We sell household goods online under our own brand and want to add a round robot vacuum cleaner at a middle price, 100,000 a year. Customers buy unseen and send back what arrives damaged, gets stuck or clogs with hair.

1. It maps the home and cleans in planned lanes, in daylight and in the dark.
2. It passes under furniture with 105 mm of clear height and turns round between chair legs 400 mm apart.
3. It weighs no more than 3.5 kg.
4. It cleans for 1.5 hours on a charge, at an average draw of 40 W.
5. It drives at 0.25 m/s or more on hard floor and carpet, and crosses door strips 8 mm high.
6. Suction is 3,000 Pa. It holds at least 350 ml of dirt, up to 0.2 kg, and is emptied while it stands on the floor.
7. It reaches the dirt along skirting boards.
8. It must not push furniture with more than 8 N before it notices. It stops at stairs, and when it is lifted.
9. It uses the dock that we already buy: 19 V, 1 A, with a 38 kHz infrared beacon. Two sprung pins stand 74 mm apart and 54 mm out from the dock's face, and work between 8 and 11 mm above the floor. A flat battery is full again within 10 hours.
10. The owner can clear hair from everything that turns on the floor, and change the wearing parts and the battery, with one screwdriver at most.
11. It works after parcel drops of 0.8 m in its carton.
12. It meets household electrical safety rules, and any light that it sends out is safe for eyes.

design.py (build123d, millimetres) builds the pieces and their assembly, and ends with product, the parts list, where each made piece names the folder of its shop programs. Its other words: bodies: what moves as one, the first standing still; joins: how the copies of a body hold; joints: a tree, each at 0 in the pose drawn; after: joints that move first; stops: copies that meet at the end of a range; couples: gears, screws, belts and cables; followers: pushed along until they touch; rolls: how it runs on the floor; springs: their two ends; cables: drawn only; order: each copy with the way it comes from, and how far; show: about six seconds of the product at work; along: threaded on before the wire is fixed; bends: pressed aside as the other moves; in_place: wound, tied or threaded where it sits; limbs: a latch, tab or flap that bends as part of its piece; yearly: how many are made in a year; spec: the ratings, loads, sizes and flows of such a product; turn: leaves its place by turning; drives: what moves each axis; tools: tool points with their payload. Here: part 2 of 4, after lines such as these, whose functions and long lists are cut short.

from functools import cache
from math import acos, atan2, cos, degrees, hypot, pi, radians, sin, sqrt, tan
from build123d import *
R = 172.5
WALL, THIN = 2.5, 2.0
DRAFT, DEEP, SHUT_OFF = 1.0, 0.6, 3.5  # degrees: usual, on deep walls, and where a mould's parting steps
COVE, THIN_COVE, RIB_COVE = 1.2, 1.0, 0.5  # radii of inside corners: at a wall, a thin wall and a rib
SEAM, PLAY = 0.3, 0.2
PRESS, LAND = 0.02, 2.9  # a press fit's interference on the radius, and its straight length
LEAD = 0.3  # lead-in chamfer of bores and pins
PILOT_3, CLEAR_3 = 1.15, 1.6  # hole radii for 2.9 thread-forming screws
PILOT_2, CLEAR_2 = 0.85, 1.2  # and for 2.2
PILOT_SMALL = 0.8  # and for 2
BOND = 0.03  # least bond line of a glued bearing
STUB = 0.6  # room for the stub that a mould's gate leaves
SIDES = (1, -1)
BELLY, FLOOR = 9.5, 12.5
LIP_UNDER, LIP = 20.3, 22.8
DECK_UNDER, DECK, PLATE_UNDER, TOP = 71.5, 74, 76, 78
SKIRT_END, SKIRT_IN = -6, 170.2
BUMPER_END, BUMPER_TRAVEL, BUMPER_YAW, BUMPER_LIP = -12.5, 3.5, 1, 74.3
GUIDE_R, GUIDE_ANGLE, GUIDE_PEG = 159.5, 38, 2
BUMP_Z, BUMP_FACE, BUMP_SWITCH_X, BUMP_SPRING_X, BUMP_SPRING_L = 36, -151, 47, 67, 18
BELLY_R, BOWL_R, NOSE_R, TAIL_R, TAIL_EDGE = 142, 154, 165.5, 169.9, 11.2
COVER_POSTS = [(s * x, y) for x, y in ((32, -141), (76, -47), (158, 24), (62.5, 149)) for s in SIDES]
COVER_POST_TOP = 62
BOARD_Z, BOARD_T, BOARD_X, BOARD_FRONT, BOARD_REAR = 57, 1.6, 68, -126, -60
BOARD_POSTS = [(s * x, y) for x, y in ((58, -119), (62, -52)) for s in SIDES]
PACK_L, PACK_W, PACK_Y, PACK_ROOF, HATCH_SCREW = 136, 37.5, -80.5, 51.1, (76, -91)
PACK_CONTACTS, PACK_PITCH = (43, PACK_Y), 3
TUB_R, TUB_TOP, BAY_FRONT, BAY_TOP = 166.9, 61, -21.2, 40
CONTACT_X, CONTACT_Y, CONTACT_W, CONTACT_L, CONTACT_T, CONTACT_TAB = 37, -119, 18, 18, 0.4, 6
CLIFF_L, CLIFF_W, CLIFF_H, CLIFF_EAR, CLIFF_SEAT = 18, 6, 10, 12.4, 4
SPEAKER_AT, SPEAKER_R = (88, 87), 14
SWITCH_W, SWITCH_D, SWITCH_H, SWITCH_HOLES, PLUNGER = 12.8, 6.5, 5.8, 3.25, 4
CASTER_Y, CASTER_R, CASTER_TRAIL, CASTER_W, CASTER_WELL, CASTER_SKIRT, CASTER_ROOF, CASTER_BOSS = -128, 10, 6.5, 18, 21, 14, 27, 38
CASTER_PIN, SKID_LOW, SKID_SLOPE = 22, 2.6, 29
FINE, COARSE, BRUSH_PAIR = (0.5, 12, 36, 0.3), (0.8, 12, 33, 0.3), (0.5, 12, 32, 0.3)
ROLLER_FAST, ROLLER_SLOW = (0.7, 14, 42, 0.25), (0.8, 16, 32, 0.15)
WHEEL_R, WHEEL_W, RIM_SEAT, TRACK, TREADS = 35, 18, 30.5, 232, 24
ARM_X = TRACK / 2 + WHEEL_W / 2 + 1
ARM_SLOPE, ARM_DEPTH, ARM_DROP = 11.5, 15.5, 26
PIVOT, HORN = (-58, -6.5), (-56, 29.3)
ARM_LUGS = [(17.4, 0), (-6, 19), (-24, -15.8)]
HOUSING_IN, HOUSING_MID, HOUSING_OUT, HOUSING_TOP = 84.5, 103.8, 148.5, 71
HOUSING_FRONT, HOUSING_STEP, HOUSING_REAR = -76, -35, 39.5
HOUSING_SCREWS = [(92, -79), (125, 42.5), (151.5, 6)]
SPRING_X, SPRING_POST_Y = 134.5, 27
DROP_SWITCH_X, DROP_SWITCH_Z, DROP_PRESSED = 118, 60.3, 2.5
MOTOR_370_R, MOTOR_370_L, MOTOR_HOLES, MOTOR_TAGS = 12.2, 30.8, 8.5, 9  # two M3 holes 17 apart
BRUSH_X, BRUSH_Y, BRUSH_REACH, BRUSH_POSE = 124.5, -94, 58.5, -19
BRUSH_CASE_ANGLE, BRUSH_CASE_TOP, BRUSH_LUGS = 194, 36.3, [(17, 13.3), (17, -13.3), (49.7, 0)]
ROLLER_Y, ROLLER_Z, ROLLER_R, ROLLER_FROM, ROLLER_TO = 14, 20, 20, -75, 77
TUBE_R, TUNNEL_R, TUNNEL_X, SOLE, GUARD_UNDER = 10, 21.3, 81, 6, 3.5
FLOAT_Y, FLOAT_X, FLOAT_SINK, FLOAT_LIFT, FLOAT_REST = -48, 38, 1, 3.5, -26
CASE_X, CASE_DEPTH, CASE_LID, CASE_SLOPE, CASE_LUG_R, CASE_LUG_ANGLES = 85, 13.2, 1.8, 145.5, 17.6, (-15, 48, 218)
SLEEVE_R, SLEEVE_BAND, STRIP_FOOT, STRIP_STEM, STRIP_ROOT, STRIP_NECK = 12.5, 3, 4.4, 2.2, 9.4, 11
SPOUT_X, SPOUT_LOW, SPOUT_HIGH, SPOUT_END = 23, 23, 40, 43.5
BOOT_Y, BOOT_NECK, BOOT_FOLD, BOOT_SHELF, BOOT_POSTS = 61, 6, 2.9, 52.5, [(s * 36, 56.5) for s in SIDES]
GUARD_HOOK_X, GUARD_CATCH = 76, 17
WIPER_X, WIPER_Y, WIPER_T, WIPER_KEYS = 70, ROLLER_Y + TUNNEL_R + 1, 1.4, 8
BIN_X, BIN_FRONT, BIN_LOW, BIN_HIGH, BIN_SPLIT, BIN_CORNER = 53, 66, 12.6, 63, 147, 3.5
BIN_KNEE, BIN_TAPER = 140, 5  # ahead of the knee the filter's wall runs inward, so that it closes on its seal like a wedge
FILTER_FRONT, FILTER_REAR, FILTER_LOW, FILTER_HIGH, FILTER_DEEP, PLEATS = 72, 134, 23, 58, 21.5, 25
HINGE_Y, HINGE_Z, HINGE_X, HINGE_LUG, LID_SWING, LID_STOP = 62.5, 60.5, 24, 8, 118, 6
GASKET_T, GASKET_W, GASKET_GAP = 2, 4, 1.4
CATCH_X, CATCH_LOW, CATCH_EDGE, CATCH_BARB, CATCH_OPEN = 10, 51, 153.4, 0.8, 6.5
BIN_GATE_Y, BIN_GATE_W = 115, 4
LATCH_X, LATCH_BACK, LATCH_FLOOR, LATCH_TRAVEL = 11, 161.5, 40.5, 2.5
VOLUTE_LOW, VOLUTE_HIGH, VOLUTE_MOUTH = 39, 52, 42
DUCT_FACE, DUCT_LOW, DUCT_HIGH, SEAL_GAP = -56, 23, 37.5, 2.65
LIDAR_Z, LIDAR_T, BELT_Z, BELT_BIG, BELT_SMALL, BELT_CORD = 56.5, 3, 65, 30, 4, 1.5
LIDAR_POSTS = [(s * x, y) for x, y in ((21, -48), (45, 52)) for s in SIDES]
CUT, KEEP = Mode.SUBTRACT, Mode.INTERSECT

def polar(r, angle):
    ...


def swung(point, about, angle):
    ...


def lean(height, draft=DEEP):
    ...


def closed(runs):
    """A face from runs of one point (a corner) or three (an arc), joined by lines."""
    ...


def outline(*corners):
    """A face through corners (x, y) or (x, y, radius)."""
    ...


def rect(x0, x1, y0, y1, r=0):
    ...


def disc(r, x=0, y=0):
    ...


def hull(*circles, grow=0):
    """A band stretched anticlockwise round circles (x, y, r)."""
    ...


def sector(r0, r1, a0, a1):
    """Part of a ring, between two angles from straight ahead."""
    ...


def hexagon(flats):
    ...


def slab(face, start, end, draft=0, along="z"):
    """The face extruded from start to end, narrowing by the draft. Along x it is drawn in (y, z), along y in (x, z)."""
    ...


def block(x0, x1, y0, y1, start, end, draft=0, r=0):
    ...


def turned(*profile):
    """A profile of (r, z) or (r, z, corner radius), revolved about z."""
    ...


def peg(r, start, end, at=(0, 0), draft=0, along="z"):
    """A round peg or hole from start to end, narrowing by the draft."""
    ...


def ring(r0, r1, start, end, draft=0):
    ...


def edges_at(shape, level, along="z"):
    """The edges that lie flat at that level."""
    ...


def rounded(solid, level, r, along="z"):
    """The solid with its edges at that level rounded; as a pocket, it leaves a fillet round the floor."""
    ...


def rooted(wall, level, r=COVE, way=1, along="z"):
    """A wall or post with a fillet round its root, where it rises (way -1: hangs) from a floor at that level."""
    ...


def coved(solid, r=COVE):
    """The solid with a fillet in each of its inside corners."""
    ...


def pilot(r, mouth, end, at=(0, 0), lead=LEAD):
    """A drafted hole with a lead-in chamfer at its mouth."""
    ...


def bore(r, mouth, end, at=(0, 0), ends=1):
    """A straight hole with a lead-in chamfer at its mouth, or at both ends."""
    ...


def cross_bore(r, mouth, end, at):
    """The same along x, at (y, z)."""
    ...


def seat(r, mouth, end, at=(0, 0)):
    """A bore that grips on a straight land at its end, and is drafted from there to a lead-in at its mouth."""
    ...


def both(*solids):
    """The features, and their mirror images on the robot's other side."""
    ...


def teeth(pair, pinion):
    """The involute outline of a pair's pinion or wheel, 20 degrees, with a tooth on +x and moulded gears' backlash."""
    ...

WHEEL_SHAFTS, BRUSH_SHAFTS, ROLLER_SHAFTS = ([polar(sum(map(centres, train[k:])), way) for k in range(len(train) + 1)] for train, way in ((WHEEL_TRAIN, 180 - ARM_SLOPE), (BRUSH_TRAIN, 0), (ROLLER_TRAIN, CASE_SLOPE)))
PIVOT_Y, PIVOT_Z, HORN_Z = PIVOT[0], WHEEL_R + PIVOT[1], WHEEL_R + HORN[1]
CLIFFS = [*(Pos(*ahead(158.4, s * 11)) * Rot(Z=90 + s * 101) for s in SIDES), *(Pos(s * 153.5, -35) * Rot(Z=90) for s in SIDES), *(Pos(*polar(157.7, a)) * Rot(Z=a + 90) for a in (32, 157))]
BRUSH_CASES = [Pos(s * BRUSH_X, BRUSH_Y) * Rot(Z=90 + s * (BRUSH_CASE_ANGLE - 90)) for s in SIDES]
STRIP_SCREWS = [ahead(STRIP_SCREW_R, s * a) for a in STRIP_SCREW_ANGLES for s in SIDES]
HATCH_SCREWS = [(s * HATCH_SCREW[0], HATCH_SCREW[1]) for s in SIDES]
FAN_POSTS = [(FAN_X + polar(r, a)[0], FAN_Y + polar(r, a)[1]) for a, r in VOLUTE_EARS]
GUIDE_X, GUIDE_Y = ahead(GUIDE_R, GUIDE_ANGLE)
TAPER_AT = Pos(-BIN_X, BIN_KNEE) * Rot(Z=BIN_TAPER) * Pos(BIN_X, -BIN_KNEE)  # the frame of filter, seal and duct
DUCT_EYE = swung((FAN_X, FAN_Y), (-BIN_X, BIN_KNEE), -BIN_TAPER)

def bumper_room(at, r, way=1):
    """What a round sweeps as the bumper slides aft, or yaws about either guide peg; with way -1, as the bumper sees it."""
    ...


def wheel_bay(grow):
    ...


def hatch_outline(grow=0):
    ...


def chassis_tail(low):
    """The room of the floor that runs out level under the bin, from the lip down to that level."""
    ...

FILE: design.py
def make_chassis():
    brush, root = (BRUSH_X, BRUSH_Y), BELLY + 1
    case_lugs = [[(case * Pos(*at)).position for at in BRUSH_LUGS] for case in BRUSH_CASES]
    with BuildPart() as chassis:
        # A bowl with a flat lip; the floor is raised over wheels and brushes, and runs out level under the bin
        bowl = turned((0, FLOOR), (BELLY_R - 1, FLOOR), (BOWL_R - 1, LIP), (0, LIP)) - both(slab(wheel_bay(WALL + 0.4), BELLY, LIP, 2), peg(32.5, BELLY, LIP, brush, 22))
        bin_walls = both(slab(outline((41, BIN_FRONT - 2.2), (BIN_X + 2.4, BIN_FRONT - 2.2), (BIN_X + 2.4, 160.2), (41, 164.4)), root, BIN_HIGH, DEEP))
        cross_wall = block(54.5, 160, 65.6, 68.4, root, 50, DEEP) & peg(TUB_R - 1.5, root, 50)
        add(coved(peg(R + 5, BELLY, LIP) - bowl + [*bin_walls, cross_wall]))
        add(peg(TAIL_R, BELLY, DECK, draft=DEEP), mode=KEEP)
        add(block(-180, 180, -180, SKIRT_END, BELLY, LIP) - peg(NOSE_R, BELLY, LIP), mode=CUT)
        # The tub's rear wall, low under the blower; the walls of the roller bay, notched for arms, motor and spout
        tub = rooted(ring(TUB_R - 3, TUB_R, LIP - 1, TUB_TOP, DEEP), LIP)
        left = slab(sector(TUB_R - 3, TUB_R, 90, 161.5), LIP - 1, TUB_TOP, DEEP)
        add([rooted(left, LIP), coved(left + cross_wall), coved(left + bin_walls[0])])
        add([tub & slab(sector(150, 180, start, 270), LIP - 1, top, DEEP) for start, top in ((198.5, 33), (247, TUB_TOP))])
        bay = rooted(block(-92.8, 103.6, BAY_FRONT - 2.8, 46.8, root, BAY_TOP, DEEP, 5.8), FLOOR) - block(-90, 102.4, BAY_FRONT, 44, FLOOR, BAY_TOP, -DEEP, 3)
        add(bay - [block(*notch, BAY_TOP, FLOOR, DRAFT) for notch in ((-42.5, -33.5, -26, -10), (28, 110, -26, 40), (-SPOUT_X - 10, SPOUT_X + 10, 40, 50), (80, 110, 30, 50))])
        # Bin bay
        add(rounded(block(-BIN_X - 0.35, BIN_X + 0.2, BIN_FRONT - 0.12, 180, BIN_HIGH + 5, FLOOR, DEEP, BIN_CORNER - SEAM), FLOOR, COVE), mode=CUT)
        add(block(-BIN_GATE_W, BIN_GATE_W, BIN_GATE_Y - BIN_GATE_W, 180, FLOOR, FLOOR - STUB, 45, 3), mode=CUT)  # the stub of the bin's gate runs in this groove
        sill = FILTER_LOW - 6.5
        add(slab(outline((FILTER_FRONT - 4, BIN_HIGH), (FILTER_FRONT - 3.4, sill), (FILTER_REAR - 1, sill), (FILTER_REAR + 5.5, sill + 3.7), (FILTER_REAR + 6, BIN_HIGH)), -BIN_X - WALL - COVE, -BIN_X + 2, 0, "x"), mode=CUT)
        # Caster well, battery pocket and the seat of its hatch
        dome, lid, sole = CASTER_ROOF + WALL, PACK_ROOF + THIN, FLOOR + 1.8
        add([rooted(rounded(peg(CASTER_WELL + WALL + 0.2, root, dome, (0, CASTER_Y), DRAFT), dome, COVE + WALL), FLOOR), rooted(peg(4.8, dome, CASTER_BOSS, (0, CASTER_Y), DRAFT), dome)])
        add([slab(hatch_outline(2.3), root, sole, DRAFT), rooted(rounded(block(-PACK_L / 2 - 3.4, PACK_L / 2 + 3.4, PACK_Y - 22, PACK_Y + 22, root, lid, DEEP, 4), lid, THIN_COVE + THIN), sole)])
        add(both(peg(6.9, root, FLOOR + 4.3, HATCH_SCREW, DRAFT), peg(2.5, FLOOR + 4.3, 23, HATCH_SCREW, DRAFT)))
        # Posts for the cover, the main board, the lidar, the blower and the boot
        posts = [*((at, BOARD_Z) for at in BOARD_POSTS), *((at, LIDAR_Z) for at in LIDAR_POSTS), *((at, VOLUTE_HIGH - THIN) for at in FAN_POSTS), *((at, BOOT_SHELF) for at in BOOT_POSTS)]
        post = lambda r, top, at: rooted(peg(r, root, top, at, DEEP), LIP if hypot(*at) > BOWL_R else FLOOR)
        add([post(5.1, COVER_POST_TOP, at) for at in COVER_POSTS] + [post(3.7, top, at) for at, top in posts])
        add([block(x - w, x + w, 44.8, y - 1, root, BAY_TOP - 1, DEEP) for (x, y), w in ((FAN_POSTS[1], 2.6), *((at, 1.3) for at in LIDAR_POSTS[2:]))])
        # Seats of the bumper's switches and springs
        switch_posts = [(s * BUMP_SWITCH_X + t * SWITCH_HOLES, BUMP_FACE + PLUNGER + SWITCH_D / 2) for s in SIDES for t in SIDES]
        add([peg(2.3, root, BUMP_Z - SWITCH_H / 2, at, DEEP) for at in switch_posts])
        back = BUMP_FACE + BUMP_SPRING_L
        funnel = [(3.4, back + 0.05), (3.4, back - 4), (5.6, back - 8)]  # it catches the spring's free end, and a ramp lifts that
        channel = slab(outline(*((BUMP_SPRING_X + u, y) for u, y in funnel), *((BUMP_SPRING_X - u, y) for u, y in funnel[::-1])), BUMP_Z + 4, root, DEEP)
        ramp = slab(outline((back - 8, root), (back + 1, root), (back + 1, BUMP_Z - 3.05), (back - 4, BUMP_Z - 3.05), (back - 8, BUMP_Z - 6)), BUMP_SPRING_X - 2, BUMP_SPRING_X + 2, 0, "x")
        add(both(block(BUMP_SPRING_X - 6, BUMP_SPRING_X + 6, back - 7, back + 2, root, BUMP_Z + 4, DEEP) - channel, block(BUMP_SPRING_X - 0.9, BUMP_SPRING_X + 0.9, back - 7, back + 0.5, root, BUMP_Z, DEEP) & ramp))
        # Saddles and rests of the floating roller frame
        x = FLOAT_X + 4.5
        add(both(block(x - 2.2, x + 1.2, FLOAT_Y - 5.5, FLOAT_Y + 5.5, root, ROLLER_Z + 1.6, DRAFT), *(peg(2.4, root, ROLLER_Z + 1.6, (x, FLOAT_Y + s * 5.5), DRAFT) for s in SIDES), block(FLOAT_X - 4, FLOAT_X + 4, FLOAT_REST - 1, FLOAT_REST + 1, root, ROLLER_Z - 4 - lean(FLOAT_REST + 1 - FLOAT_Y, FLOAT_SINK), DRAFT)))
        # Rests of the duct and the brush drives, the speaker's ring, floor ribs
        with Locations(TAPER_AT):
            add([block(x - 0.9, x + 0.9, DUCT_EYE[1] - 11, DUCT_EYE[1] + 11, root, DUCT_LOW + lean(DUCT_FACE - x), DRAFT) for x in (-75, DUCT_EYE[0] + 3)])
            rib = lambda near, far: outline((DUCT_FACE - 10.5, near), (DUCT_FACE - THIN, near, COVE), (DUCT_FACE - THIN, far), (DUCT_FACE - 10.5, far))
            add([slab(rib(y, y + s * 3), root, 50, DEEP) for y, s in ((FILTER_FRONT - THIN, -1), (FILTER_REAR + THIN, 1))])  # these take the thrust of the bin's seal
        add([peg(2, root, LIP, (lugs[2].X, lugs[2].Y), DRAFT) for lugs in case_lugs])
        add(ring(SPEAKER_R + 0.1, SPEAKER_R + 1.7, root, FLOOR + 4, DRAFT).moved(Pos(*SPEAKER_AT)))
        add([block(-84, 84, -33.5, -32, root, FLOOR + 2.5, DRAFT), block(-104, 104, BOOT_Y - 1.8, BOOT_Y, root, FLOOR + 2.5, DRAFT), block(-0.75, 0.75, -60, -32.5, root, FLOOR + 4, DRAFT), block(55, 128, 108, 109.5, root, FLOOR + 6, DRAFT)])
        add(both(block(22, 62, -134.5, -133, root, FLOOR + 4, DRAFT)))
        with Locations(*CLIFFS):
            add(block(-CLIFF_L / 2 - 1.4, CLIFF_L / 2 + 1.4, -CLIFF_W / 2 - 1.4, CLIFF_W / 2 + 1.4, LIP - 1, LIP + CLIFF_SEAT, DRAFT))
            add(peg(2.4, LIP - 1, LIP + CLIFF_SEAT, (CLIFF_EAR, 0), DRAFT))
            add([block(-CLIFF_L / 2 - 0.15, CLIFF_L / 2 + 0.15, -CLIFF_W / 2 - 0.15, CLIFF_W / 2 + 0.15, LIP + CLIFF_SEAT, LIP, DEEP), block(-6.5, 6.5, -1.8, 1.8, LIP, LIP_UNDER), pilot(PILOT_2, LIP + CLIFF_SEAT, LIP_UNDER + 0.9, (CLIFF_EAR, 0))], mode=CUT)
        # The underside
        stock = peg(R + 5, BELLY, LIP)
        under_lip = turned((BELLY_R, BELLY), (180, BELLY), (180, LIP_UNDER), (BOWL_R, LIP_UNDER)) - chassis_tail(BELLY)
        add(stock - coved(stock - under_lip), mode=CUT)
        add(turned((TAIL_R - 14, BELLY), (TAIL_R + 1, BELLY), (TAIL_R + 1, TAIL_EDGE), (TAIL_R - lean(TAIL_EDGE - BELLY), TAIL_EDGE)), mode=CUT)  # the tail slides off a sill
        arch = slab(wheel_bay(0.4), BELLY, LIP_UNDER, 2)
        beside_wheel = arch & block(HOUSING_MID, HOUSING_OUT, -40, HOUSING_REAR - THIN, BELLY, LIP_UNDER)  # the fillet stops where the wheel's opening reaches the wall
        add(both(rounded(arch, LIP_UNDER, COVE), beside_wheel, rounded(peg(29.5, BELLY, LIP_UNDER, brush, 22), LIP_UNDER, COVE)), mode=CUT)
        add([rounded(peg(CASTER_WELL + 0.3, BELLY, CASTER_ROOF, (0, CASTER_Y), DRAFT), CASTER_ROOF, COVE), peg(2.7, CASTER_ROOF, CASTER_BOSS, (0, CASTER_Y), DEEP)], mode=CUT)
        add([slab(hatch_outline(PLAY), BELLY, BELLY + THIN), rounded(block(-PACK_L / 2 - 1, PACK_L / 2 + 1, PACK_Y - 19.6, PACK_Y + 19.6, BELLY, PACK_ROOF, DEEP, 1.7), PACK_ROOF, THIN_COVE), block(-7.1, 7.1, -4.1, 4.1, lid, PACK_ROOF).moved(Pos(*PACK_CONTACTS))], mode=CUT)
        add(slab(rect(-4, 4, PACK_Y, PACK_Y + 22.5 + STUB), BELLY, BELLY + THIN), mode=CUT)  # for the stub of the hatch's gate
        add(both(peg(4.95, BELLY, FLOOR + 2.1, HATCH_SCREW, DRAFT), pilot(PILOT_2, FLOOR + 2.1, 23, HATCH_SCREW)), mode=CUT)
        with Locations(*COVER_POSTS):
            add([peg(3.6, BELLY, COVER_POST_TOP - WALL, draft=DEEP), peg(CLEAR_3, COVER_POST_TOP - WALL, COVER_POST_TOP)], mode=CUT)
        add([hole for at, top in posts for hole in (peg(2.3, BELLY, top - 11.2, at, DEEP), pilot(PILOT_3, top, top - 9.7, at))], mode=CUT)
        add([pilot(PILOT_SMALL, BUMP_Z - SWITCH_H / 2, LIP, at) for at in switch_posts], mode=CUT)
        add(both(*(pilot(PILOT_2, ROLLER_Z + 1.6, FLOOR + 1, (x, FLOAT_Y + s * 5.5)) for s in SIDES), slab(outline((FLOAT_Y - 1.7, ROLLER_Z + 2), (FLOAT_Y - 1.58, ROLLER_Z - 1.55, 1.5), (FLOAT_Y + 1.58, ROLLER_Z - 1.55, 1.5), (FLOAT_Y + 1.7, ROLLER_Z + 2)), x - 3, x + 3, 0, "x")), mode=CUT)
        # Openings for wheels, roller, brush bearings, contacts, speaker, and the bumper's bosses and pegs
        add(both(block(HOUSING_MID + THIN, HOUSING_OUT - THIN, -66, HOUSING_REAR - THIN, LIP, LIP_UNDER, r=3), peg(6.4, LIP, LIP_UNDER, brush), *(peg(CLEAR_3, LIP, LIP_UNDER, at) for at in HOUSING_SCREWS)), mode=CUT)
        add(block(-90, 102.4, BAY_FRONT, 44, FLOOR + COVE, BELLY, r=3), mode=CUT)
        add([peg(CLEAR_2, LIP, LIP_UNDER, (at.X, at.Y)) for lugs in case_lugs for at in lugs[:2]], mode=CUT)
        add(both(*(block(CONTACT_X - 3.3, CONTACT_X + 3.3, y - 0.7, y + 0.7, FLOOR, BELLY) for y in (CONTACT_Y - CONTACT_L / 2 + 0.4, CONTACT_Y + CONTACT_L / 2 - 0.4))), mode=CUT)
        with Locations(SPEAKER_AT), GridLocations(4, 1, 5, 1):
            add(block(-0.9, 0.9, -8, 8, FLOOR, BELLY, r=0.8), mode=CUT)
        add([slab(bumper_room(at, 4.1), LIP, LIP_UNDER) for at in STRIP_SCREWS], mode=CUT)
        add(both(slab(hull((GUIDE_X, GUIDE_Y + SEAM, GUIDE_PEG + 0.35), (GUIDE_X, GUIDE_Y + BUMPER_TRAVEL - SEAM, GUIDE_PEG + 0.35)), LIP, LIP_UNDER)), mode=CUT)
    return chassis.part


def make_battery_hatch():
    with BuildPart() as hatch:
        add(slab(hatch_outline(), BELLY, BELLY + THIN))
        with Locations(*HATCH_SCREWS):
            add(peg(4.75, BELLY, FLOOR + 2.1, draft=DRAFT))
            add([peg(2.5, BELLY, FLOOR + 0.1), peg(CLEAR_2, FLOOR, FLOOR + 2.1)], mode=CUT)
    return hatch.part


def contact_strip(folded):
    """A charging pad with two tabs that stand through the floor; folded, they lie on it."""
    half, t, top = CONTACT_L / 2, CONTACT_T, FLOOR - BELLY
    tip = [(half, top + t, 2 * t), (half - 4, top + t), (half - 4, top), (half - t, top, t)] if folded else [(half, top + 3.75), (half - t, top + 3.75)]
    right = [(half, -t, 2 * t), *tip, (half - t, 0, t)]
    with BuildPart() as contact:
        add(slab(outline(*right, *((-p[0], *p[1:]) for p in right[::-1])), -CONTACT_TAB / 2, CONTACT_TAB / 2, 0, "x"))
        add(block(-CONTACT_W / 2, CONTACT_W / 2, 1.4 - half, half - 1.4, -t, 0, r=1.5))
    return contact.part


def make_charge_contact():
    return contact_strip(True)


# ---------------------------------------------------------------- caster
def caster_slit():
    """The rear half of the pin's seat: a slit frees a sprung jaw, whose barb lets the roller out at about 20 N."""
    corners = [(-0.5, -CASTER_R), (-0.5, 1.55), (0.4, 1.55), (0.4, 8), (1.55, 8), (1.55, -0.45), (0.8, -1.5), (0.8, -1.8), (2.2, -3.8), (2.2, -CASTER_R)]
    return outline(*((CASTER_TRAIL + y, CASTER_R + z) for y, z in corners))


def make_caster_fork():
    top, cheek, t = CASTER_ROOF - 0.7, CASTER_W / 2 + PLAY, CASTER_TRAIL
    with BuildPart() as fork:
        add(turned((0, 22), (4.6, 22), (4.7, top - THIN), (17.2, top - THIN, 1), (17.5, CASTER_SKIRT), (19.3, CASTER_SKIRT), (19, top, 2.5), (4.5, top), (4.5, CASTER_ROOF), (0, CASTER_ROOF)))
        add(bore(2.5 - PRESS, 22, CASTER_ROOF), mode=CUT)
        # The cheeks run ahead as skids, which carry the nose up a sill until the roller can climb it
        heel = t - 5
        side = outline((-20, top - 1), (-20, SKID_LOW + lean(heel + 20, SKID_SLOPE)), (heel, SKID_LOW, 3), (t, SKID_LOW), (t, CASTER_R - 3.6), (t + 3.2, CASTER_R - 3.6), (t + 3.4, CASTER_R + 8), (t + 4.5, top - 1))
        add(both(slab(side, cheek - 1, cheek + 4, 0, "x") & block(cheek - 0.15, cheek + 3.2, -21, 21, top - 1, 0, DEEP) & peg(18.4, top - THIN, 0, draft=DEEP)))
        # The pin snaps into seats that open downward; their front halves are shut at the ends, and keep it from sliding out
        add(slab(outline((t - 2.2, 0), (t - 1.55, CASTER_R + 1.55, 1.5), (t + 0.4, CASTER_R + 1.55), (t + 0.4, 0)), -15, 15, 0, "x") & block(-CASTER_PIN / 2 - 0.3, CASTER_PIN / 2 + 0.3, -20, 20, 0, 20, DEEP), mode=CUT)
        add(both(slab(caster_slit(), cheek - 1, 30, 0, "x")), mode=CUT)
    return fork.part


def make_caster_roller():
    half = CASTER_W / 2
    with BuildPart() as roller:
        upper = [(1.66, half - LEAD), (1.66 + LEAD, half), (3.3, half), (3.4, 1.2), (7.4, 1.2), (7.5, half - 0.6), (CASTER_R - 1.3, half - 0.6), (CASTER_R - 0.2, half / 2, 12)]
        add(turned(*upper, (CASTER_R, 0), *((p[0], -p[1], *p[2:]) for p in upper[::-1]), (1.57, 0)))
    return roller.part


STEM_PROFILE = [(0, 20.6), (3.7, 20.6), (4, 20.9), (4, 22), (2.5, 22), (2.5, CASTER_BOSS + 2.6), (2.1, CASTER_BOSS + 3), (0, CASTER_BOSS + 3)]
STEM_GROOVE = (CASTER_BOSS + 0.1, CASTER_BOSS + 0.85)  # for a DIN 6799 clip


def make_caster_stem():
    with BuildPart() as stem:
        add(turned(*STEM_PROFILE))
        add(ring(2, 3, *STEM_GROOVE), mode=CUT)
    return stem.part


# ---------------------------------------------------------------- gears
def motor_pinion(pair, shaft, width):
    """It is pressed on against an anvil, flush with the shaft's end."""
    with BuildPart() as pinion:
        add(slab(teeth(pair, True), 0, width))
        add(bore(shaft / 2 - PRESS, 0, width, ends=2), mode=CUT)
    return pinion.part


def cluster(driven, driving, wheel, pinion, pin):
    """A wheel from z = 0 up, with the next stage's pinion on top of it."""
    with BuildPart() as gear:
        add([slab(teeth(driven, False), 0, wheel), slab(teeth(driving, True), wheel, wheel + pinion)])
        add(ring(pin / 2 + 2.4, driven[0] * (driven[2] / 2 - 4.6), 0, wheel - THIN), mode=CUT)
        add([pilot(pin / 2 + 0.07 + lean((wheel + pinion) / 2 - LEAD), end, (wheel + pinion) / 2) for end in (0, wheel + pinion)], mode=CUT)
    return gear.part


def make_motor_pinion():
    return motor_pinion(FINE, 2, 3.6)


def make_fine_cluster():
    return cluster(FINE, FINE, 3, 4, 2)


def make_second_cluster():
    return cluster(FINE, COARSE, 3, 6, 2)


def make_third_cluster():
    return cluster(COARSE, COARSE, 5, 7.5, 3)


def make_axle_gear():
    with BuildPart() as gear:
        add([slab(teeth(COARSE, False), 2.6, 9.6), peg(4, 2, 2.6)])
        add([ring(5, 9.6, 2.6, 4.9), ring(5, 9.6, 9.6, 7.3), slab(hexagon(5 - 2 * PRESS), 2, 9.6), peg(3.2, 2, 3, draft=45)], mode=CUT)  # its hub stops on the bearing's inner ring
    return gear.part


def make_brush_gear():
    with BuildPart() as gear:
        add([slab(teeth(BRUSH_PAIR, False), LIP + 2.5, LIP + 6), peg(4.2, LIP + 2.1, LIP + 2.5), peg(2.93, LIP + 2.1, 14.8, draft=DEEP), block(-2.07, 2.07, -2.07, 2.07, 14.8, 8.5, DEEP)])
        add([pilot(PILOT_2, 8.5, 17), peg(1.4, LIP + 6, 17, draft=DRAFT)], mode=CUT)
    return gear.part


def make_roller_pinion():
    return motor_pinion(ROLLER_FAST, 2.3, 4.4)


def make_roller_cluster():
    return cluster(ROLLER_FAST, ROLLER_SLOW, 4, 6.1, 3)


def make_roller_gear():
    with BuildPart() as gear:
        add([slab(teeth(ROLLER_SLOW, False), 2.6, 8.1), peg(7.2, 2, 2.6), peg(6 + PRESS, 2, -4.5), peg(2.45, 8.1, CASE_DEPTH + CASE_LID)])
        add([ring(3.6, 9.6, 8.1, 5.1), block(-3.65, 3.65, -3.65, 3.65, -4.5, 2.7, DEEP, 0.5), peg(1.1, CASE_DEPTH + CASE_LID, 5, draft=DEEP)], mode=CUT)
    return gear.part


def gear_case(circles, lugs, depth, mounts=(), cove=0):
    """An open case from z = 0 up, with its screw lugs. Those that also mount it have a blind pilot from each end."""
    room = slab(hull(*circles, grow=-1.7), depth, THIN, DEEP)
    with BuildPart() as case:
        add([slab(hull(*circles), 0, depth, DEEP), *(peg(2.6, 0, depth, at, DEEP) for at in lugs)])
        add([rounded(room, THIN, cove) if cove else room, *(pilot(PILOT_2, depth, depth - 5 if at in mounts else 0, at) for at in lugs), *(pilot(PILOT_2, 0, 7.5, at) for at in mounts)], mode=CUT)
    return case.part


def gear_lid(circles, lugs, depth, thick=THIN):
    with BuildPart() as lid:
        add([slab(hull(*circles, grow=-0.1), depth, depth + thick), *(peg(2.6, depth, depth + thick, at) for at in lugs)])
        add(slab(hull(*circles, grow=-1.85) - hull(*circles, grow=-2.9), depth, depth - 0.25))
        add([peg(CLEAR_2, depth - 1, depth + thick, at) for at in lugs], mode=CUT)
    return lid.part


def motor_holes(at, way, boss, holes, screw, z0, z1):
    """A pilot for the motor's boss, and two screw holes across the train."""
    return [peg(boss + 0.05, z0, z1, at), *(peg(screw / 2 + 0.15, z0, z1, swung((at[0] + holes, at[1]), at, way + s * 90)) for s in SIDES)]


# ---------------------------------------------------------------- wheel modules
ARM_CIRCLES = [(0, 0, 16.2), (*WHEEL_SHAFTS[3], 16.2), (*WHEEL_SHAFTS[0], 13.4), (*PIVOT, 5.8)]
ARM_PINS = list(zip(WHEEL_SHAFTS[1:4], (2, 2, 3), (2.6, 6.1, 2.6), (9.6, 15.1, 15.1)))  # place, pin, the cluster's ends


def horn_outline():
    return hull((*HORN, 4), (HORN[0], HORN[1] - 9, 5.5)) - hull(*ARM_CIRCLES, grow=-0.8)


def gear_arm(side):
    tip = HOUSING_IN + THIN + 0.3 - ARM_X
    with BuildPart() as arm:
        add(gear_case(ARM_CIRCLES, ARM_LUGS, ARM_DEPTH, cove=THIN_COVE))
        # Bearing boss with two 686 seats, pivot sleeve, pin bosses
        add([*(rooted(boss, 0, THIN_COVE, -1) for boss in (peg(8.6, 0, -11, draft=DRAFT), peg(4.4, 0, tip, PIVOT, DEEP))), *(peg(pin / 2 + 1.3, THIN, low - PLAY, at) for at, pin, low, _ in ARM_PINS)])
        add([seat(6.5 - PRESS, THIN, -3), peg(5.6, -3, -6, draft=DRAFT), seat(6.5 - PRESS, -11, -6)], mode=CUT)
        add([turned((0, THIN), (2.8, THIN), (2.35, tip + 4.5), (2.08, tip + 4), (2.08, tip), (0, tip)).moved(Pos(*PIVOT)), *(bore(pin / 2 - PRESS, low - PLAY, 0, at) for at, pin, low, _ in ARM_PINS)], mode=CUT)  # the pins go in against an anvil, flush with the back
        add(motor_holes(WHEEL_SHAFTS[0], -ARM_SLOPE, 3.2, MOTOR_HOLES, 3, 0, THIN), mode=CUT)
        add(motor_holes(WHEEL_SHAFTS[0], -ARM_SLOPE, 3.2, MOTOR_HOLES, HEADS["M3"][0], THIN, THIN + THIN_COVE), mode=CUT)  # flat seats for the screws' heads
        # The horn carries the spring's peg and the finger for the drop switch
        add([slab(horn_outline(), 0, WALL), peg(2, WALL, ARM_DEPTH, HORN, DEEP), peg(2, 0, DROP_SWITCH_X - 2.5 - ARM_X, HORN, DEEP)])
        if side < 0:
            mirror(about=Plane.YZ, mode=Mode.REPLACE)
    return arm.part


def arm_lid(side):
    out = HOUSING_OUT - THIN - 0.3 - ARM_X
    with BuildPart() as lid:
        add(gear_lid(ARM_CIRCLES, ARM_LUGS, ARM_DEPTH))
        add([slab(horn_outline(), ARM_DEPTH, ARM_DEPTH + THIN), peg(3.8, ARM_DEPTH + THIN, out, PIVOT), *(peg(pin / 2 + 1.3, ARM_DEPTH, high + PLAY, at, DRAFT) for at, pin, _, high in ARM_PINS)])
        add([bore(2.08, out, ARM_DEPTH - 1, PIVOT), *(bore(pin / 2 + 0.06, high + PLAY, ARM_DEPTH + THIN, at) for at, pin, _, high in ARM_PINS)], mode=CUT)
        if side < 0:
            mirror(about=Plane.YZ, mode=Mode.REPLACE)
    return lid.part


def housing_outline(grow=0):
    x0, x1, x2, y0, y1, y2 = HOUSING_IN - grow, HOUSING_MID - grow, HOUSING_OUT + grow, HOUSING_FRONT - grow, HOUSING_STEP + grow, HOUSING_REAR + grow
    return outline((x0, y0, 4 + grow), (x2, y0, 5 + grow), (x2, y2, 5 + grow), (x1, y2, 4 + grow), (x1, y1, 1 - grow), (x0, y1, 4 + grow))


DROP_SWITCH_Y = swung(HORN, PIVOT, -ARM_DROP)[0] + 2 + PLUNGER - DROP_PRESSED  # the horn's finger presses it in the last 5 mm of the wheel's drop
DROP_SCREWS = [(DROP_SWITCH_X + s * SWITCH_HOLES, DROP_SWITCH_Y + SWITCH_D / 2) for s in SIDES]


HOUSING_ROOF, SPRING_HOOK_W, SPRING_BARB = HOUSING_TOP - THIN, 3.7, HORN_Z - 1.5


def housing_room():
    return slab(housing_outline(-THIN), LIP, HOUSING_ROOF, DEEP)


def lead_notch():
    return block(HOUSING_IN - 1, 88.5, -71.5, -56, HOUSING_TOP, HOUSING_TOP - 9, SHUT_OFF)


def hook_taper(front, low):
    """The width of the spring's hook, from that y to the end of its window, and down to that level."""
    return block(SPRING_X - SPRING_HOOK_W / 2, SPRING_X + SPRING_HOOK_W / 2, front, SPRING_POST_Y + 7, HOUSING_ROOF, low, SHUT_OFF)


def wheel_housing(side):
    roof, room, dropped = HOUSING_ROOF, housing_room(), swung(HORN, PIVOT, -ARM_DROP)[0] + 4
    with BuildPart() as housing:
        add([rounded(slab(housing_outline(), LIP, HOUSING_TOP, DEEP), HOUSING_TOP, THIN), *(peg(3.4, LIP, LIP + 9, at, DRAFT) for at in HOUSING_SCREWS)])
        add([rounded(room, roof, THIN_COVE), *(pilot(PILOT_3, LIP, LIP + 9, at) for at in HOUSING_SCREWS)], mode=CUT)
        # One rib stops the arm both ways
        add(block(ARM_X - 0.1, ARM_X + 2.3, dropped - 0.1, -22, roof, 52, DEEP) - slab(hull(*ARM_CIRCLES).moved(Pos(0, WHEEL_R)), ARM_X - 1, ARM_X + 3, 0, "x"))
        # Hook for the spring with its cross rib, bosses for the drop switch
        hook = outline((SPRING_POST_Y, roof), (SPRING_POST_Y + 0.2, HORN_Z - 4), (SPRING_POST_Y + 5, HORN_Z - 4), (SPRING_POST_Y + 5.1, SPRING_BARB), (SPRING_POST_Y + 3.4, SPRING_BARB), (SPRING_POST_Y + 3.3, roof))
        add(slab(hook, SPRING_X - 3, SPRING_X + 3, 0, "x") & hook_taper(0, 50))
        add(block(ARM_X + 1, HOUSING_OUT - 1.2, SPRING_POST_Y + 0.1, SPRING_POST_Y + 3.2, roof, HORN_Z + 2, DRAFT))
        add([peg(2.4, roof, DROP_SWITCH_Z + SWITCH_H / 2, at, DRAFT) for at in DROP_SCREWS])
        add([pilot(PILOT_SMALL, DROP_SWITCH_Z + SWITCH_H / 2, HOUSING_TOP - 1, at) for at in DROP_SCREWS], mode=CUT)
        # Windows over tyre, spring, hook and leads; bores for the pivot pin
        windows = [(106.6, 125.4, -16, 16, 1), (87.4, 108, -72, -40, 2), (SPRING_X - 4, SPRING_X + 4, HORN[0] + 1, SPRING_POST_Y, 0), (SPRING_X - SPRING_HOOK_W / 2, SPRING_X + SPRING_HOOK_W / 2, SPRING_POST_Y + 3.3, SPRING_POST_Y + 7, 0)]
        add([block(x0, x1, y0, y1, HOUSING_TOP, roof, r=r) for x0, x1, y0, y1, r in windows], mode=CUT)
        add([room & block(x0 - THIN, x0 + THIN, y0, y1, roof - THIN, roof) for x0, _, y0, y1, _ in windows[:2]], mode=CUT)  # the fillet stops where a window reaches the wall
        add(lead_notch(), mode=CUT)
        add(cross_bore(2 - PRESS, HOUSING_OUT, HOUSING_IN - 1, (PIVOT_Y, PIVOT_Z)), mode=CUT)
        if side < 0:
            mirror(about=Plane.YZ, mode=Mode.REPLACE)
    return housing.part


def make_left_arm():
    return gear_arm(1)


def make_right_arm():
    return gear_arm(-1)


def make_left_arm_lid():
    return arm_lid(1)


def make_right_arm_lid():
    return arm_lid(-1)


def make_left_housing():
    return wheel_housing(1)


def make_right_housing():
    return wheel_housing(-1)


WHEEL_NEAR, WHEEL_MID, WHEEL_FAR = (-1 - WHEEL_W * k / 2 for k in range(3))


def rim_seat():
    """The rim's outside, with a bead that keys the tyre."""
    return [(RIM_SEAT - 0.2, WHEEL_FAR), (RIM_SEAT, WHEEL_MID - 1.5), (RIM_SEAT + 0.8, WHEEL_MID - 1), (RIM_SEAT + 0.85, WHEEL_MID), (RIM_SEAT + 0.8, WHEEL_MID + 1), (RIM_SEAT, WHEEL_MID + 1.5), (RIM_SEAT - 0.2, WHEEL_NEAR)]


@cache
def make_wheel():
    web, hole = WHEEL_FAR + THIN, 3 - PRESS
    with BuildPart() as wheel:
        add(turned((4.7, WHEEL_FAR), *rim_seat(), (RIM_SEAT - 1.9, WHEEL_NEAR), (RIM_SEAT - 2.2, web, THIN_COVE), (5.6, web, THIN_COVE), (5.5, -12), (4, -12), (4, -11), (hole, -11), (hole, WHEEL_FAR + 1 + LEAD), (hole + LEAD, WHEEL_FAR + 1), (4.7, WHEEL_FAR + 1)))
        with PolarLocations(0, 6):
            add(rooted(block(5, RIM_SEAT - 1.5, -0.65, 0.65, web, -12, DRAFT), web, RIB_COVE))
    return wheel.part


def make_tyre():
    with BuildPart() as tyre:
        add(turned(*rim_seat(), (WHEEL_R - 0.15, WHEEL_NEAR, 1), (WHEEL_R, WHEEL_MID), (WHEEL_R - 0.15, WHEEL_FAR, 1)))
        for edge, turn in ((WHEEL_NEAR, 0), (WHEEL_FAR, 180 / TREADS)):
            with PolarLocations(0, TREADS, start_angle=turn + 90 / TREADS):
                add(slab(outline((WHEEL_R - 1.9, -1.1), (WHEEL_R + 1, -2), (WHEEL_R + 1, 2), (WHEEL_R - 1.9, 1.1)), edge, WHEEL_MID, DRAFT), mode=CUT)
    return tyre.part


AXLE_D, AXLE_FLATS, AXLE_NECK, AXLE_END, AXLE_POINT = 6, 5, 2, 9.6, 0.6
AXLE_HEAD = [(0, WHEEL_FAR - 0.5), (4.2, WHEEL_FAR - 0.5), (4.5, WHEEL_FAR - 0.2), (4.5, WHEEL_FAR + 1)]


def make_axle():
    with BuildPart() as axle:
        add(turned(*AXLE_HEAD, (AXLE_D / 2, WHEEL_FAR + 1), (AXLE_D / 2, AXLE_NECK), (0, AXLE_NECK)))
        add([slab(hexagon(AXLE_FLATS), AXLE_NECK, AXLE_END - AXLE_POINT), peg(AXLE_FLATS / 2 - 0.05, AXLE_END - AXLE_POINT, AXLE_END, draft=40)])
    return axle.part


# ---------------------------------------------------------------- side brush drives
BRUSH_CIRCLES = [(0, 0, 10.8), (*BRUSH_SHAFTS[2], 11.7), (*BRUSH_SHAFTS[0], 12.9), (*BRUSH_SHAFTS[2], 11.7)]
BRUSH_PINS = list(zip(BRUSH_SHAFTS[1:3], (LIP + 6, LIP + 2.5), (LIP + 13, LIP + 9.5)))  # place, the cluster's ends


def make_brush_case():
    with BuildPart() as case:
        with Locations((0, 0, LIP)):
            add(gear_case(BRUSH_CIRCLES, BRUSH_LUGS, BRUSH_CASE_TOP - LIP, BRUSH_LUGS[:2], THIN_COVE))
        add([peg(6.25, LIP, LIP - 6, draft=DRAFT), *(peg(2.3, LIP + THIN, low - PLAY, at, DRAFT) for at, low, _ in BRUSH_PINS)])
        add([seat(4.5 - PRESS, LIP + THIN, LIP - 4), peg(3.4, LIP - 4, LIP - 6), *(seat(1 - PRESS, low - PLAY, LIP, at) if low > LIP + 4 else bore(1 - PRESS, low - PLAY, LIP, at) for at, low, _ in BRUSH_PINS)], mode=CUT)
    return case.part


def make_brush_lid():
    with BuildPart() as lid:
        add(gear_lid(BRUSH_CIRCLES, BRUSH_LUGS, BRUSH_CASE_TOP))
        add([peg(2.3, BRUSH_CASE_TOP, high + PLAY, at, DRAFT) for at, _, high in BRUSH_PINS])
        add([bore(1.06, high + PLAY, BRUSH_CASE_TOP + THIN, at) for at, _, high in BRUSH_PINS], mode=CUT)
        add(motor_holes(BRUSH_SHAFTS[0], 0, 3.2, 7.5, 2, BRUSH_CASE_TOP, BRUSH_CASE_TOP + THIN), mode=CUT)
    return lid.part


def cut_ring(r0, r1, thick):
    with BuildPart() as washer:
        with BuildSketch():
            Circle(r1)
            Circle(r0, mode=CUT)
        extrude(amount=thick)
    return washer.part


def make_felt_washer():
    return cut_ring(3, 6.2, 2)


# ---------------------------------------------------------------- roller module
CASE_CIRCLES = [(0, 0, 16), (*ROLLER_SHAFTS[1], 17.7), (*ROLLER_SHAFTS[0], 13), (*ROLLER_SHAFTS[1], 17.7)]
CASE_LUGS = [*(polar(CASE_LUG_R, a) for a in CASE_LUG_ANGLES), (ROLLER_SHAFTS[0][0] + 8, ROLLER_SHAFTS[0][1] + 11.8)]
CATCH_Y, FRAME_WALL = TUNNEL_R + 3.3, ROLLER_Y - TUNNEL_R - 1
FLOAT_RAMP = [(FRAME_WALL - 2.5, SOLE), (FRAME_WALL - 7, ROLLER_Z - 4)]  # the arms' underside rises from the sole

def tunnel(r, x0, x1):
    flare = lean(ROLLER_Z - SOLE, DRAFT)
    arch = closed([[(ROLLER_Y - r - flare, SOLE)], [(ROLLER_Y - r, ROLLER_Z), (ROLLER_Y, ROLLER_Z + r), (ROLLER_Y + r, ROLLER_Z)], [(ROLLER_Y + r + flare, SOLE)]])
    return slab(arch, x0, x1, 0, "x") & block(x0, x1 + (5 if x1 == CASE_X else 0), -50, 80, SOLE, 60, DEEP)


def spout_outline(grow):
    return rect(-SPOUT_X - grow, SPOUT_X + grow, SPOUT_LOW - grow, SPOUT_HIGH + grow, 4 + grow)


def spout(grow, start, end, draft):
    return slab(spout_outline(grow), start, end, draft, "y")


def idle_slot():
    return block(-150, 1 - TUNNEL_X, ROLLER_Y - 6.3, ROLLER_Y + 6.3, SOLE, ROLLER_Z + 6.05, DEEP)


def make_roller_frame():
    with BuildPart() as frame:
        add(coved(tunnel(TUNNEL_R + THIN, -TUNNEL_X - THIN, CASE_X) + spout(THIN + 0.2, ROLLER_Y + 4, SPOUT_END, DEEP), THIN_COVE))
        # Two arms reach forward to the pivots, and four ledges take the guard's hooks
        arm = outline((FRAME_WALL, SOLE), *FLOAT_RAMP, (FLOAT_Y - 4.2, ROLLER_Z - 4), (FLOAT_Y - 4, ROLLER_Z + 4, 3), (FRAME_WALL + 2, ROLLER_Z + 6))
        add(both(slab(arm, FLOAT_X - 3, FLOAT_X + 3, 0, "x") & block(FLOAT_X - 2.1, FLOAT_X + 2.1, -60, 0, SOLE, 30, DEEP), block(GUARD_HOOK_X - 4.5, GUARD_HOOK_X + 4.5, ROLLER_Y - CATCH_Y - 0.1, ROLLER_Y + CATCH_Y + 0.1, SOLE, GUARD_CATCH, DEEP)))
        inside = tunnel(TUNNEL_R, -TUNNEL_X, TUNNEL_X)
        inside = inside.fillet(THIN_COVE, inside.edges().filter_by(lambda edge: abs(edge.center().X) > ROLLER_TO) - edges_at(inside, SOLE))
        add([inside, spout(0, SPOUT_END, ROLLER_Y, DEEP), idle_slot()], mode=CUT)
        add([peg(12.4, CASE_X, TUNNEL_X - 1, (ROLLER_Y, ROLLER_Z), 0, "x"), *(peg(PILOT_SMALL, CASE_X, TUNNEL_X - 1, (ROLLER_Y + y, ROLLER_Z + z), 0, "x") for y, z in CASE_LUGS[:3])], mode=CUT)
        add(both(cross_bore(1.5 - PRESS, FLOAT_X + 2, FLOAT_X - 3, (FLOAT_Y, ROLLER_Z))), mode=CUT)
    return frame.part


def make_roller_case():
    with BuildPart() as case:
        add(gear_case(CASE_CIRCLES, CASE_LUGS, CASE_DEPTH))
        add([peg(12.3, 0, -4.5, draft=DRAFT), peg(2.8, THIN, 2.3, ROLLER_SHAFTS[1]), *(peg(1.5, 0, CASE_DEPTH, at) for at in CASE_LUGS[:3])])
        add([seat(10.5 + BOND, THIN, -3), peg(9.4, -4.5, -3, draft=3), bore(1.5 - PRESS, 2.3, 0, ROLLER_SHAFTS[1]), *(peg(CLEAR_2 + 0.1, CASE_DEPTH, 0, at, DEEP) for at in CASE_LUGS[:3])], mode=CUT)  # 6801 seat
        add(motor_holes(ROLLER_SHAFTS[0], CASE_SLOPE, 5, 8, 2.5, 0, THIN), mode=CUT)
    return case.part


def make_roller_lid():
    with BuildPart() as lid:
        add(gear_lid(CASE_CIRCLES, CASE_LUGS, CASE_DEPTH, CASE_LID))
        add([peg(2.8, CASE_DEPTH, CASE_DEPTH - 0.4, ROLLER_SHAFTS[1]), peg(3.7, CASE_DEPTH, 8.3, draft=DRAFT)])  # the long boss keeps the output gear in its bearing
        add([bore(1.56, CASE_DEPTH - 0.4, CASE_DEPTH + CASE_LID, ROLLER_SHAFTS[1]), pilot(2.62, 8.3, CASE_DEPTH + CASE_LID)], mode=CUT)
    return lid.part


def tee(play, top):
    """A strip brush's foot and stem, up to that radius, with play all round."""
    half = [(STRIP_FOOT / 2 + play, STRIP_ROOT - play), (STRIP_FOOT / 2 + play, STRIP_NECK + play), (STRIP_STEM / 2 + play, STRIP_NECK + play), (STRIP_STEM / 2 + play, top)]
    return outline(*half, *((-x, y) for x, y in half[::-1]))


def tube_section():
    """A tube with two rails, whose T-slots are still to be cut."""
    rail = STRIP_FOOT / 2 + 1.5
    return (disc(TUBE_R) + (rect(-rail, rail, -20, 20) & disc(SLEEVE_R))).face()


def make_roller_tube():
    with BuildPart() as tube:
        add(slab(tube_section() - disc(TUBE_R - THIN), ROLLER_FROM, ROLLER_TO))
        with PolarLocations(0, 2):
            add(slab(tee(0.1, SLEEVE_R + 1), ROLLER_FROM, ROLLER_TO), mode=CUT)
    return tube.part


def chevron(thick):
    """A shallow V along the roller, as (across, along)."""
    line = [(-4, ROLLER_FROM), (4, (ROLLER_FROM + ROLLER_TO) / 2), (-4, ROLLER_TO)]
    return outline(*((u - thick / 2, v) for u, v in line), *((u + thick / 2, v) for u, v in line[::-1]))


def make_roller_sleeve():
    """Two finned shells lie between the tube's rails. A band joins them, and plugs the T-slots at the drive's end."""
    band = ROLLER_TO - SLEEVE_BAND
    with BuildPart() as sleeve:
        add([peg(SLEEVE_R, ROLLER_FROM, band), peg(SLEEVE_R + 1.2, band, ROLLER_TO)])
        with PolarLocations(0, 2):
            add(slab(chevron(1.6), 8, 22, 0, "x") & peg(ROLLER_R, ROLLER_FROM, ROLLER_TO))
        add(slab(tube_section(), ROLLER_FROM, ROLLER_TO), mode=CUT)
        with PolarLocations(0, 2):
            add(slab(tee(0.1, SLEEVE_R + 0.5), band, ROLLER_TO))
    return sleeve.part


def make_bristle_row():
    """A strip brush: nylon tufts in a backing of T section"""
    with BuildPart() as row:
        add(slab(tee(0, ROLLER_R - 0.05), ROLLER_FROM + 0.1, ROLLER_TO - SLEEVE_BAND - 0.1))
        add([block(-2, 2, SLEEVE_R + 0.7, 25, z, z + 1.2) for z in range(ROLLER_FROM + 5, ROLLER_TO - 6, 6)], mode=CUT)
    return row.part


def roller_plug():
    with BuildPart() as plug:
        add(turned((0, 0), (6.2, 0), (6.3, -8), (7.6, -8), (7.9, -7.5), (7.97, 0), (12, 0), (12, 2), (0, 2)))
    return plug.part


def make_drive_plug():
    with BuildPart() as plug:
        add([roller_plug(), peg(5.8, 2, 3.3), block(-3.55, 3.55, -3.55, 3.55, 3.3, 5.8, DEEP, 0.7), block(-3.5, 3.5, -3.5, 3.5, 5.8, 9.8, 8, 0.7)])  # the tapered tip lets the roller tilt out
        add(peg(1.8, 0, 8, draft=DRAFT), mode=CUT)
    return plug.part


def make_idle_plug():
    with BuildPart() as plug:
        add([roller_plug(), peg(3.6, 2, 3.2), peg(3.4, 0, -5, draft=DRAFT)])
        add(bore(1.5 - PRESS, 3.2, -5), mode=CUT)
    return plug.part


def make_idle_cap():
    """Its rim overlaps the roller's end and traps hair."""
    with BuildPart() as cap:
        add([turned((0, 0), (13.8, 0), (13.7, 4.6), (12.5, 4.6), (12.4, 2), (0, 2)), block(-6, 6, -6, 6, 0, -5, DEEP, 1)])
        add([bore(4 - PRESS, 2, -2), peg(2.8, -2, -5)], mode=CUT)
    return cap.part


def wiper_root():
    """A head along the guard's top, and the keys that pass through it between bridges."""
    pitch = 2 * WIPER_X / WIPER_KEYS
    keys = [block(x + 1.5, x + pitch - 1.5, WIPER_Y - WIPER_T / 2, WIPER_Y + WIPER_T / 2, GUARD_UNDER, SOLE - 1) for x in (pitch * k - WIPER_X for k in range(WIPER_KEYS))]
    return [block(-WIPER_X, WIPER_X, WIPER_Y - 1.6, WIPER_Y + 1.6, SOLE - 1, SOLE), *keys]


GUARD_HALF, GUARD_STEM, GUARD_BARB, GUARD_WINDOW = CATCH_Y + 3, CATCH_Y + 0.15, 0.75, 1.5
GUARD_APRON = [(ROLLER_Y - GUARD_HALF + 0.2, SOLE), (BAY_FRONT + 0.7, BELLY + 2.4), (BAY_FRONT + 0.6, BELLY + 0.6)]


def guard_hooks(*corners):
    """A profile of (y from the stem, z) at the place of each hook, tapering as the hooks do."""
    taper = block(GUARD_HOOK_X - 4.3, GUARD_HOOK_X + 4.3, -50, 80, SOLE, 30, SHUT_OFF)
    return both(*(slab(outline(*((ROLLER_Y + s * (GUARD_STEM + y), z) for y, z in corners)), GUARD_HOOK_X - 5, GUARD_HOOK_X + 5, 0, "x") & taper for s in SIDES))


@cache
def make_roller_guard():
    half = GUARD_HALF
    with BuildPart() as guard:
        # Its apron rises into the belly, so that a sill lifts the frame
        side = outline(*GUARD_APRON, (ROLLER_Y - half + 1.1, GUARD_UNDER), (ROLLER_Y + half - 2, GUARD_UNDER), (ROLLER_Y + half, SOLE - 1.2), (ROLLER_Y + half, SOLE))
        add(slab(side, -TUNNEL_X - 4, CASE_X - 0.3, 0, "x") & block(-TUNNEL_X - 4, CASE_X - 0.3, -50, 80, BELLY + 3, 0, DEEP))
        add([block(ROLLER_FROM - 1.5, ROLLER_TO + 1.5, ROLLER_Y - 15.5, ROLLER_Y + 15.5, SOLE, GUARD_UNDER, r=1), *wiper_root()], mode=CUT)
        add(block(-TUNNEL_X - THIN, -TUNNEL_X, ROLLER_Y - 5.9, ROLLER_Y + 5.9, SOLE, ROLLER_Z - 6.05, DRAFT))  # holds the idle cap up
        add(both(*(block(TUNNEL_X - 1.7, TUNNEL_X - PLAY, ROLLER_Y + s * 16, ROLLER_Y + s * 20, SOLE, SOLE + 2, 5) for s in SIDES)))  # lugs inside the frame's ends keep it from sliding
        # Four hooks, each over a window for its steel; their ramps let go at about 15 N each
        add(guard_hooks((0.15, SOLE), (1.7, SOLE), (1.4, GUARD_CATCH + 3), (0.4, GUARD_CATCH + 3), (-GUARD_BARB, GUARD_CATCH + 1), (-GUARD_BARB, GUARD_CATCH + 0.6), (0, GUARD_CATCH - 0.15)))
        add(both(*(block(GUARD_HOOK_X - 4.3, GUARD_HOOK_X + 4.3, ROLLER_Y + s * (GUARD_STEM - GUARD_WINDOW), ROLLER_Y + s * (GUARD_STEM + 0.15), SOLE, GUARD_UNDER) for s in SIDES)), mode=CUT)
    return guard.part


def cut_pad(x, y, thick, r=1):
    with BuildPart() as pad:
        with BuildSketch():
            RectangleRounded(x, y, r)
        extrude(amount=thick)
    return pad.part


def make_guard_lip():
    """Moulded through the guard, which it grips between blade and head."""
    with BuildPart() as lip:
        add([block(-WIPER_X, WIPER_X, WIPER_Y - WIPER_T / 2 - PLAY, WIPER_Y + WIPER_T / 2 + PLAY, GUARD_UNDER, 0.4, 6), *wiper_root()])
    return lip.part


def make_duct_boot():
    """Bellows: the neck is stretched by 3 to 4 % over the fixed frame's spigot, and the collar over the spout, which floats with the roller."""
    stretch, band, skin = 0.8, 2, 1
    collar, neck = THIN - stretch, BOOT_NECK - stretch
    folds = [(BOOT_NECK + 0.6 if k % 2 else THIN + 0.9, SPOUT_END + k * BOOT_FOLD) for k in range(6)]
    front, rear = (SPOUT_END - 5.2, SPOUT_END - 0.8), (folds[-1][1] + 0.6, BOOT_Y)
    skinned = lambda *rows: Solid.make_loft([spout_outline(g).moved(Plane.XZ.offset(-y).location).outer_wire() for g, y in rows], ruled=True)
    with BuildPart() as boot:
        add(skinned(*((collar + band, y) for y in front), *folds, *((neck + band, y) for y in rear)))
        add(skinned(*((collar, y) for y in front), *((g - skin, y) for g, y in folds), *((neck, y) for y in rear)), mode=CUT)
    return boot.part


def make_boot_frame():
    """It stands on the chassis behind the floor's rib, with a spigot for the boot, and a flat back for the bin's seal."""
    (x, y), top = BOOT_POSTS[0], BOOT_SHELF + THIN
    with BuildPart() as frame:
        add(slab(rect(-x - 4, x + 4, FLOOR + PLAY, top, 0.5), BOOT_Y, BOOT_Y + WALL, 0, "y"))
        shelf = slab(rect(-x - 4, x + 4, BOOT_SHELF - 0.04, top), BOOT_Y, y - 4, 0.5, "y")
        add([shelf, rooted(shelf, BOOT_Y, THIN_COVE, -1, "y") & block(-x - 3.5, x + 3.5, y, BOOT_Y, FLOOR, BOOT_SHELF + 1)])
        add(spout(BOOT_NECK, BOOT_Y, BOOT_Y - 3, DEEP))
        add([spout(BOOT_NECK - 1.8, BOOT_Y + WALL, BOOT_Y - 3, DEEP), *(peg(CLEAR_3, BOOT_SHELF - 1, top, at) for at in BOOT_POSTS)], mode=CUT)
    return frame.part


def make_pivot_cap():
    with BuildPart() as cap:
        with BuildSketch():
            SlotCenterToCenter(11, 4.4, rotation=90)
            with GridLocations(1, 11, 1, 2):
                Circle(CLEAR_2, mode=CUT)
        extrude(amount=THIN)
    return cap.part


# ---------------------------------------------------------------- bin
FILTER_Y, FILTER_Z, FILTER_L, FILTER_H = (FILTER_FRONT + FILTER_REAR) / 2, (FILTER_LOW + FILTER_HIGH) / 2, FILTER_REAR - FILTER_FRONT, FILTER_HIGH - FILTER_LOW
INLET_LOW, INLET_HIGH = SPOUT_LOW + 2, SPOUT_HIGH + 2
FILTER_AT = TAPER_AT * Pos(lean(BIN_HIGH - FILTER_Z) - BIN_X, FILTER_Y, FILTER_Z) * Rot(Y=-DEEP) * Plane.YZ.location
SEAL_AT = FILTER_AT * Pos(Z=-SEAL_GAP)


def bin_outline(grow=0, rear=190):
    side, front, r = BIN_X + grow, BIN_FRONT - grow, max(BIN_CORNER + grow, 0.6)
    return (outline((lean(BIN_KNEE - front, BIN_TAPER) - side, front, r), (side, front, r), (side, rear), (-side, rear), (-side, BIN_KNEE)) & disc(R - 0.3 + grow)).face()


def bin_window():
    """The filter's window, cut square to the robot's side."""
    y, half = (FILTER_AT * Pos(Z=THIN / 2)).position.Y, polar(FILTER_L / 2, BIN_TAPER)[0]
    return rect(y - half, y + half, FILTER_LOW, FILTER_HIGH, 2)


def catch_well():
    return rounded(block(-CATCH_X - 0.6, CATCH_X + 0.6, BIN_SPLIT, LATCH_BACK - 2.2, BIN_HIGH, CATCH_LOW - 1.5, DEEP, COVE), CATCH_LOW - 1.5, THIN_COVE)


def bin_grip():
    """A window under the latch; a fingertip hooks behind its lower edge."""
    return slab(rect(-LATCH_X, LATCH_X, BIN_LOW + 9, LATCH_FLOOR - 4, 3), R, LATCH_BACK + 6, 2, "y")


def make_bin():
    well, well_roof = CATCH_X + 2.6, CATCH_LOW - 1.5 - THIN
    with BuildPart() as tub:
        add(slab(bin_outline(), BIN_HIGH, BIN_LOW, DEEP))
        fillet(edges_at(tub.part, BIN_LOW).sort_by(Axis.Y)[:-1], WALL)
        room = slab(bin_outline(-THIN), BIN_HIGH, BIN_LOW + THIN, DEEP) - [block(-LATCH_X - 4.6, LATCH_X + 4.6, LATCH_BACK - 2.3, 180, BIN_LOW, BIN_HIGH + 1, DEEP), block(-well - 0.4, well + 0.4, BIN_SPLIT - 2.5, 165, BIN_LOW, BIN_HIGH + 1, DEEP)]
        room = room.fillet(COVE, room.edges().filter_by(lambda edge: edge.center().Y > BIN_KNEE + 1 and edge.bounding_box().size.Z > 1))
        add(rounded(room, BIN_LOW + THIN, THIN_COVE), mode=CUT)
        # T-slot and spring peg for the latch, and a well for the lid's catch, all outside the dirt's room and cored from below
        add([block(-LATCH_X - 2.3, LATCH_X + 2.3, LATCH_BACK - 0.1, LATCH_BACK + 7.2, BIN_HIGH, LATCH_FLOOR, DEEP), block(-LATCH_X - 0.3, LATCH_X + 0.3, LATCH_BACK + 4, 180, BIN_HIGH, LATCH_FLOOR, DEEP), rounded(block(-LATCH_X - 2.4, LATCH_X + 2.4, LATCH_BACK - 0.2, 169, BIN_LOW, LATCH_FLOOR - THIN, DEEP, 1.5), LATCH_FLOOR - THIN, THIN_COVE)], mode=CUT)
        add([catch_well(), rounded(block(THIN - well - 0.3, well - THIN + 0.3, BIN_SPLIT - 0.4, LATCH_BACK - 2.2, BIN_LOW, well_roof, DEEP, 1.5), well_roof, THIN_COVE)], mode=CUT)
        add(peg(1.8, LATCH_FLOOR, LATCH_FLOOR + 3, (0, LATCH_BACK + 3.3), 3))
        add(peg(2, LATCH_FLOOR, LATCH_FLOOR - STUB, (0, LATCH_BACK + 7.6)), mode=CUT)  # for the stub of the latch's gate
        add(bin_grip(), mode=CUT)
        # Hinge lugs, inlet, filter window
        lug = outline((BIN_FRONT + 1, BIN_HIGH), (HINGE_Y - 2.8, BIN_HIGH), (HINGE_Y - 2.7, HINGE_Z - 3, 2.4), (BIN_FRONT + 1, HINGE_Z - 3.3))
        add(both(slab(lug, HINGE_X - 5, HINGE_X + 5, 0, "x") & block(HINGE_X - HINGE_LUG / 2, HINGE_X + HINGE_LUG / 2, 50, 80, BIN_HIGH, 50, DEEP)))
        add(both(cross_bore(1.1, HINGE_X + HINGE_LUG / 2, HINGE_X - 5, (HINGE_Y, HINGE_Z))), mode=CUT)
        add([slab(rect(-SPOUT_X, SPOUT_X, INLET_LOW, INLET_HIGH, 4), BIN_FRONT - 1, BIN_FRONT + 3.5, 0, "y"), slab(bin_window(), -BIN_X - 1, -BIN_X + 10, 0, "x")], mode=CUT)
    return tub.part


def gasket_outline(grow=0):
    return bin_outline(grow, BIN_SPLIT - PLAY + grow)


def make_lid_gasket():
    with BuildPart() as gasket:
        add(slab(gasket_outline() - gasket_outline(-GASKET_W), 0, GASKET_T))
    return gasket.part
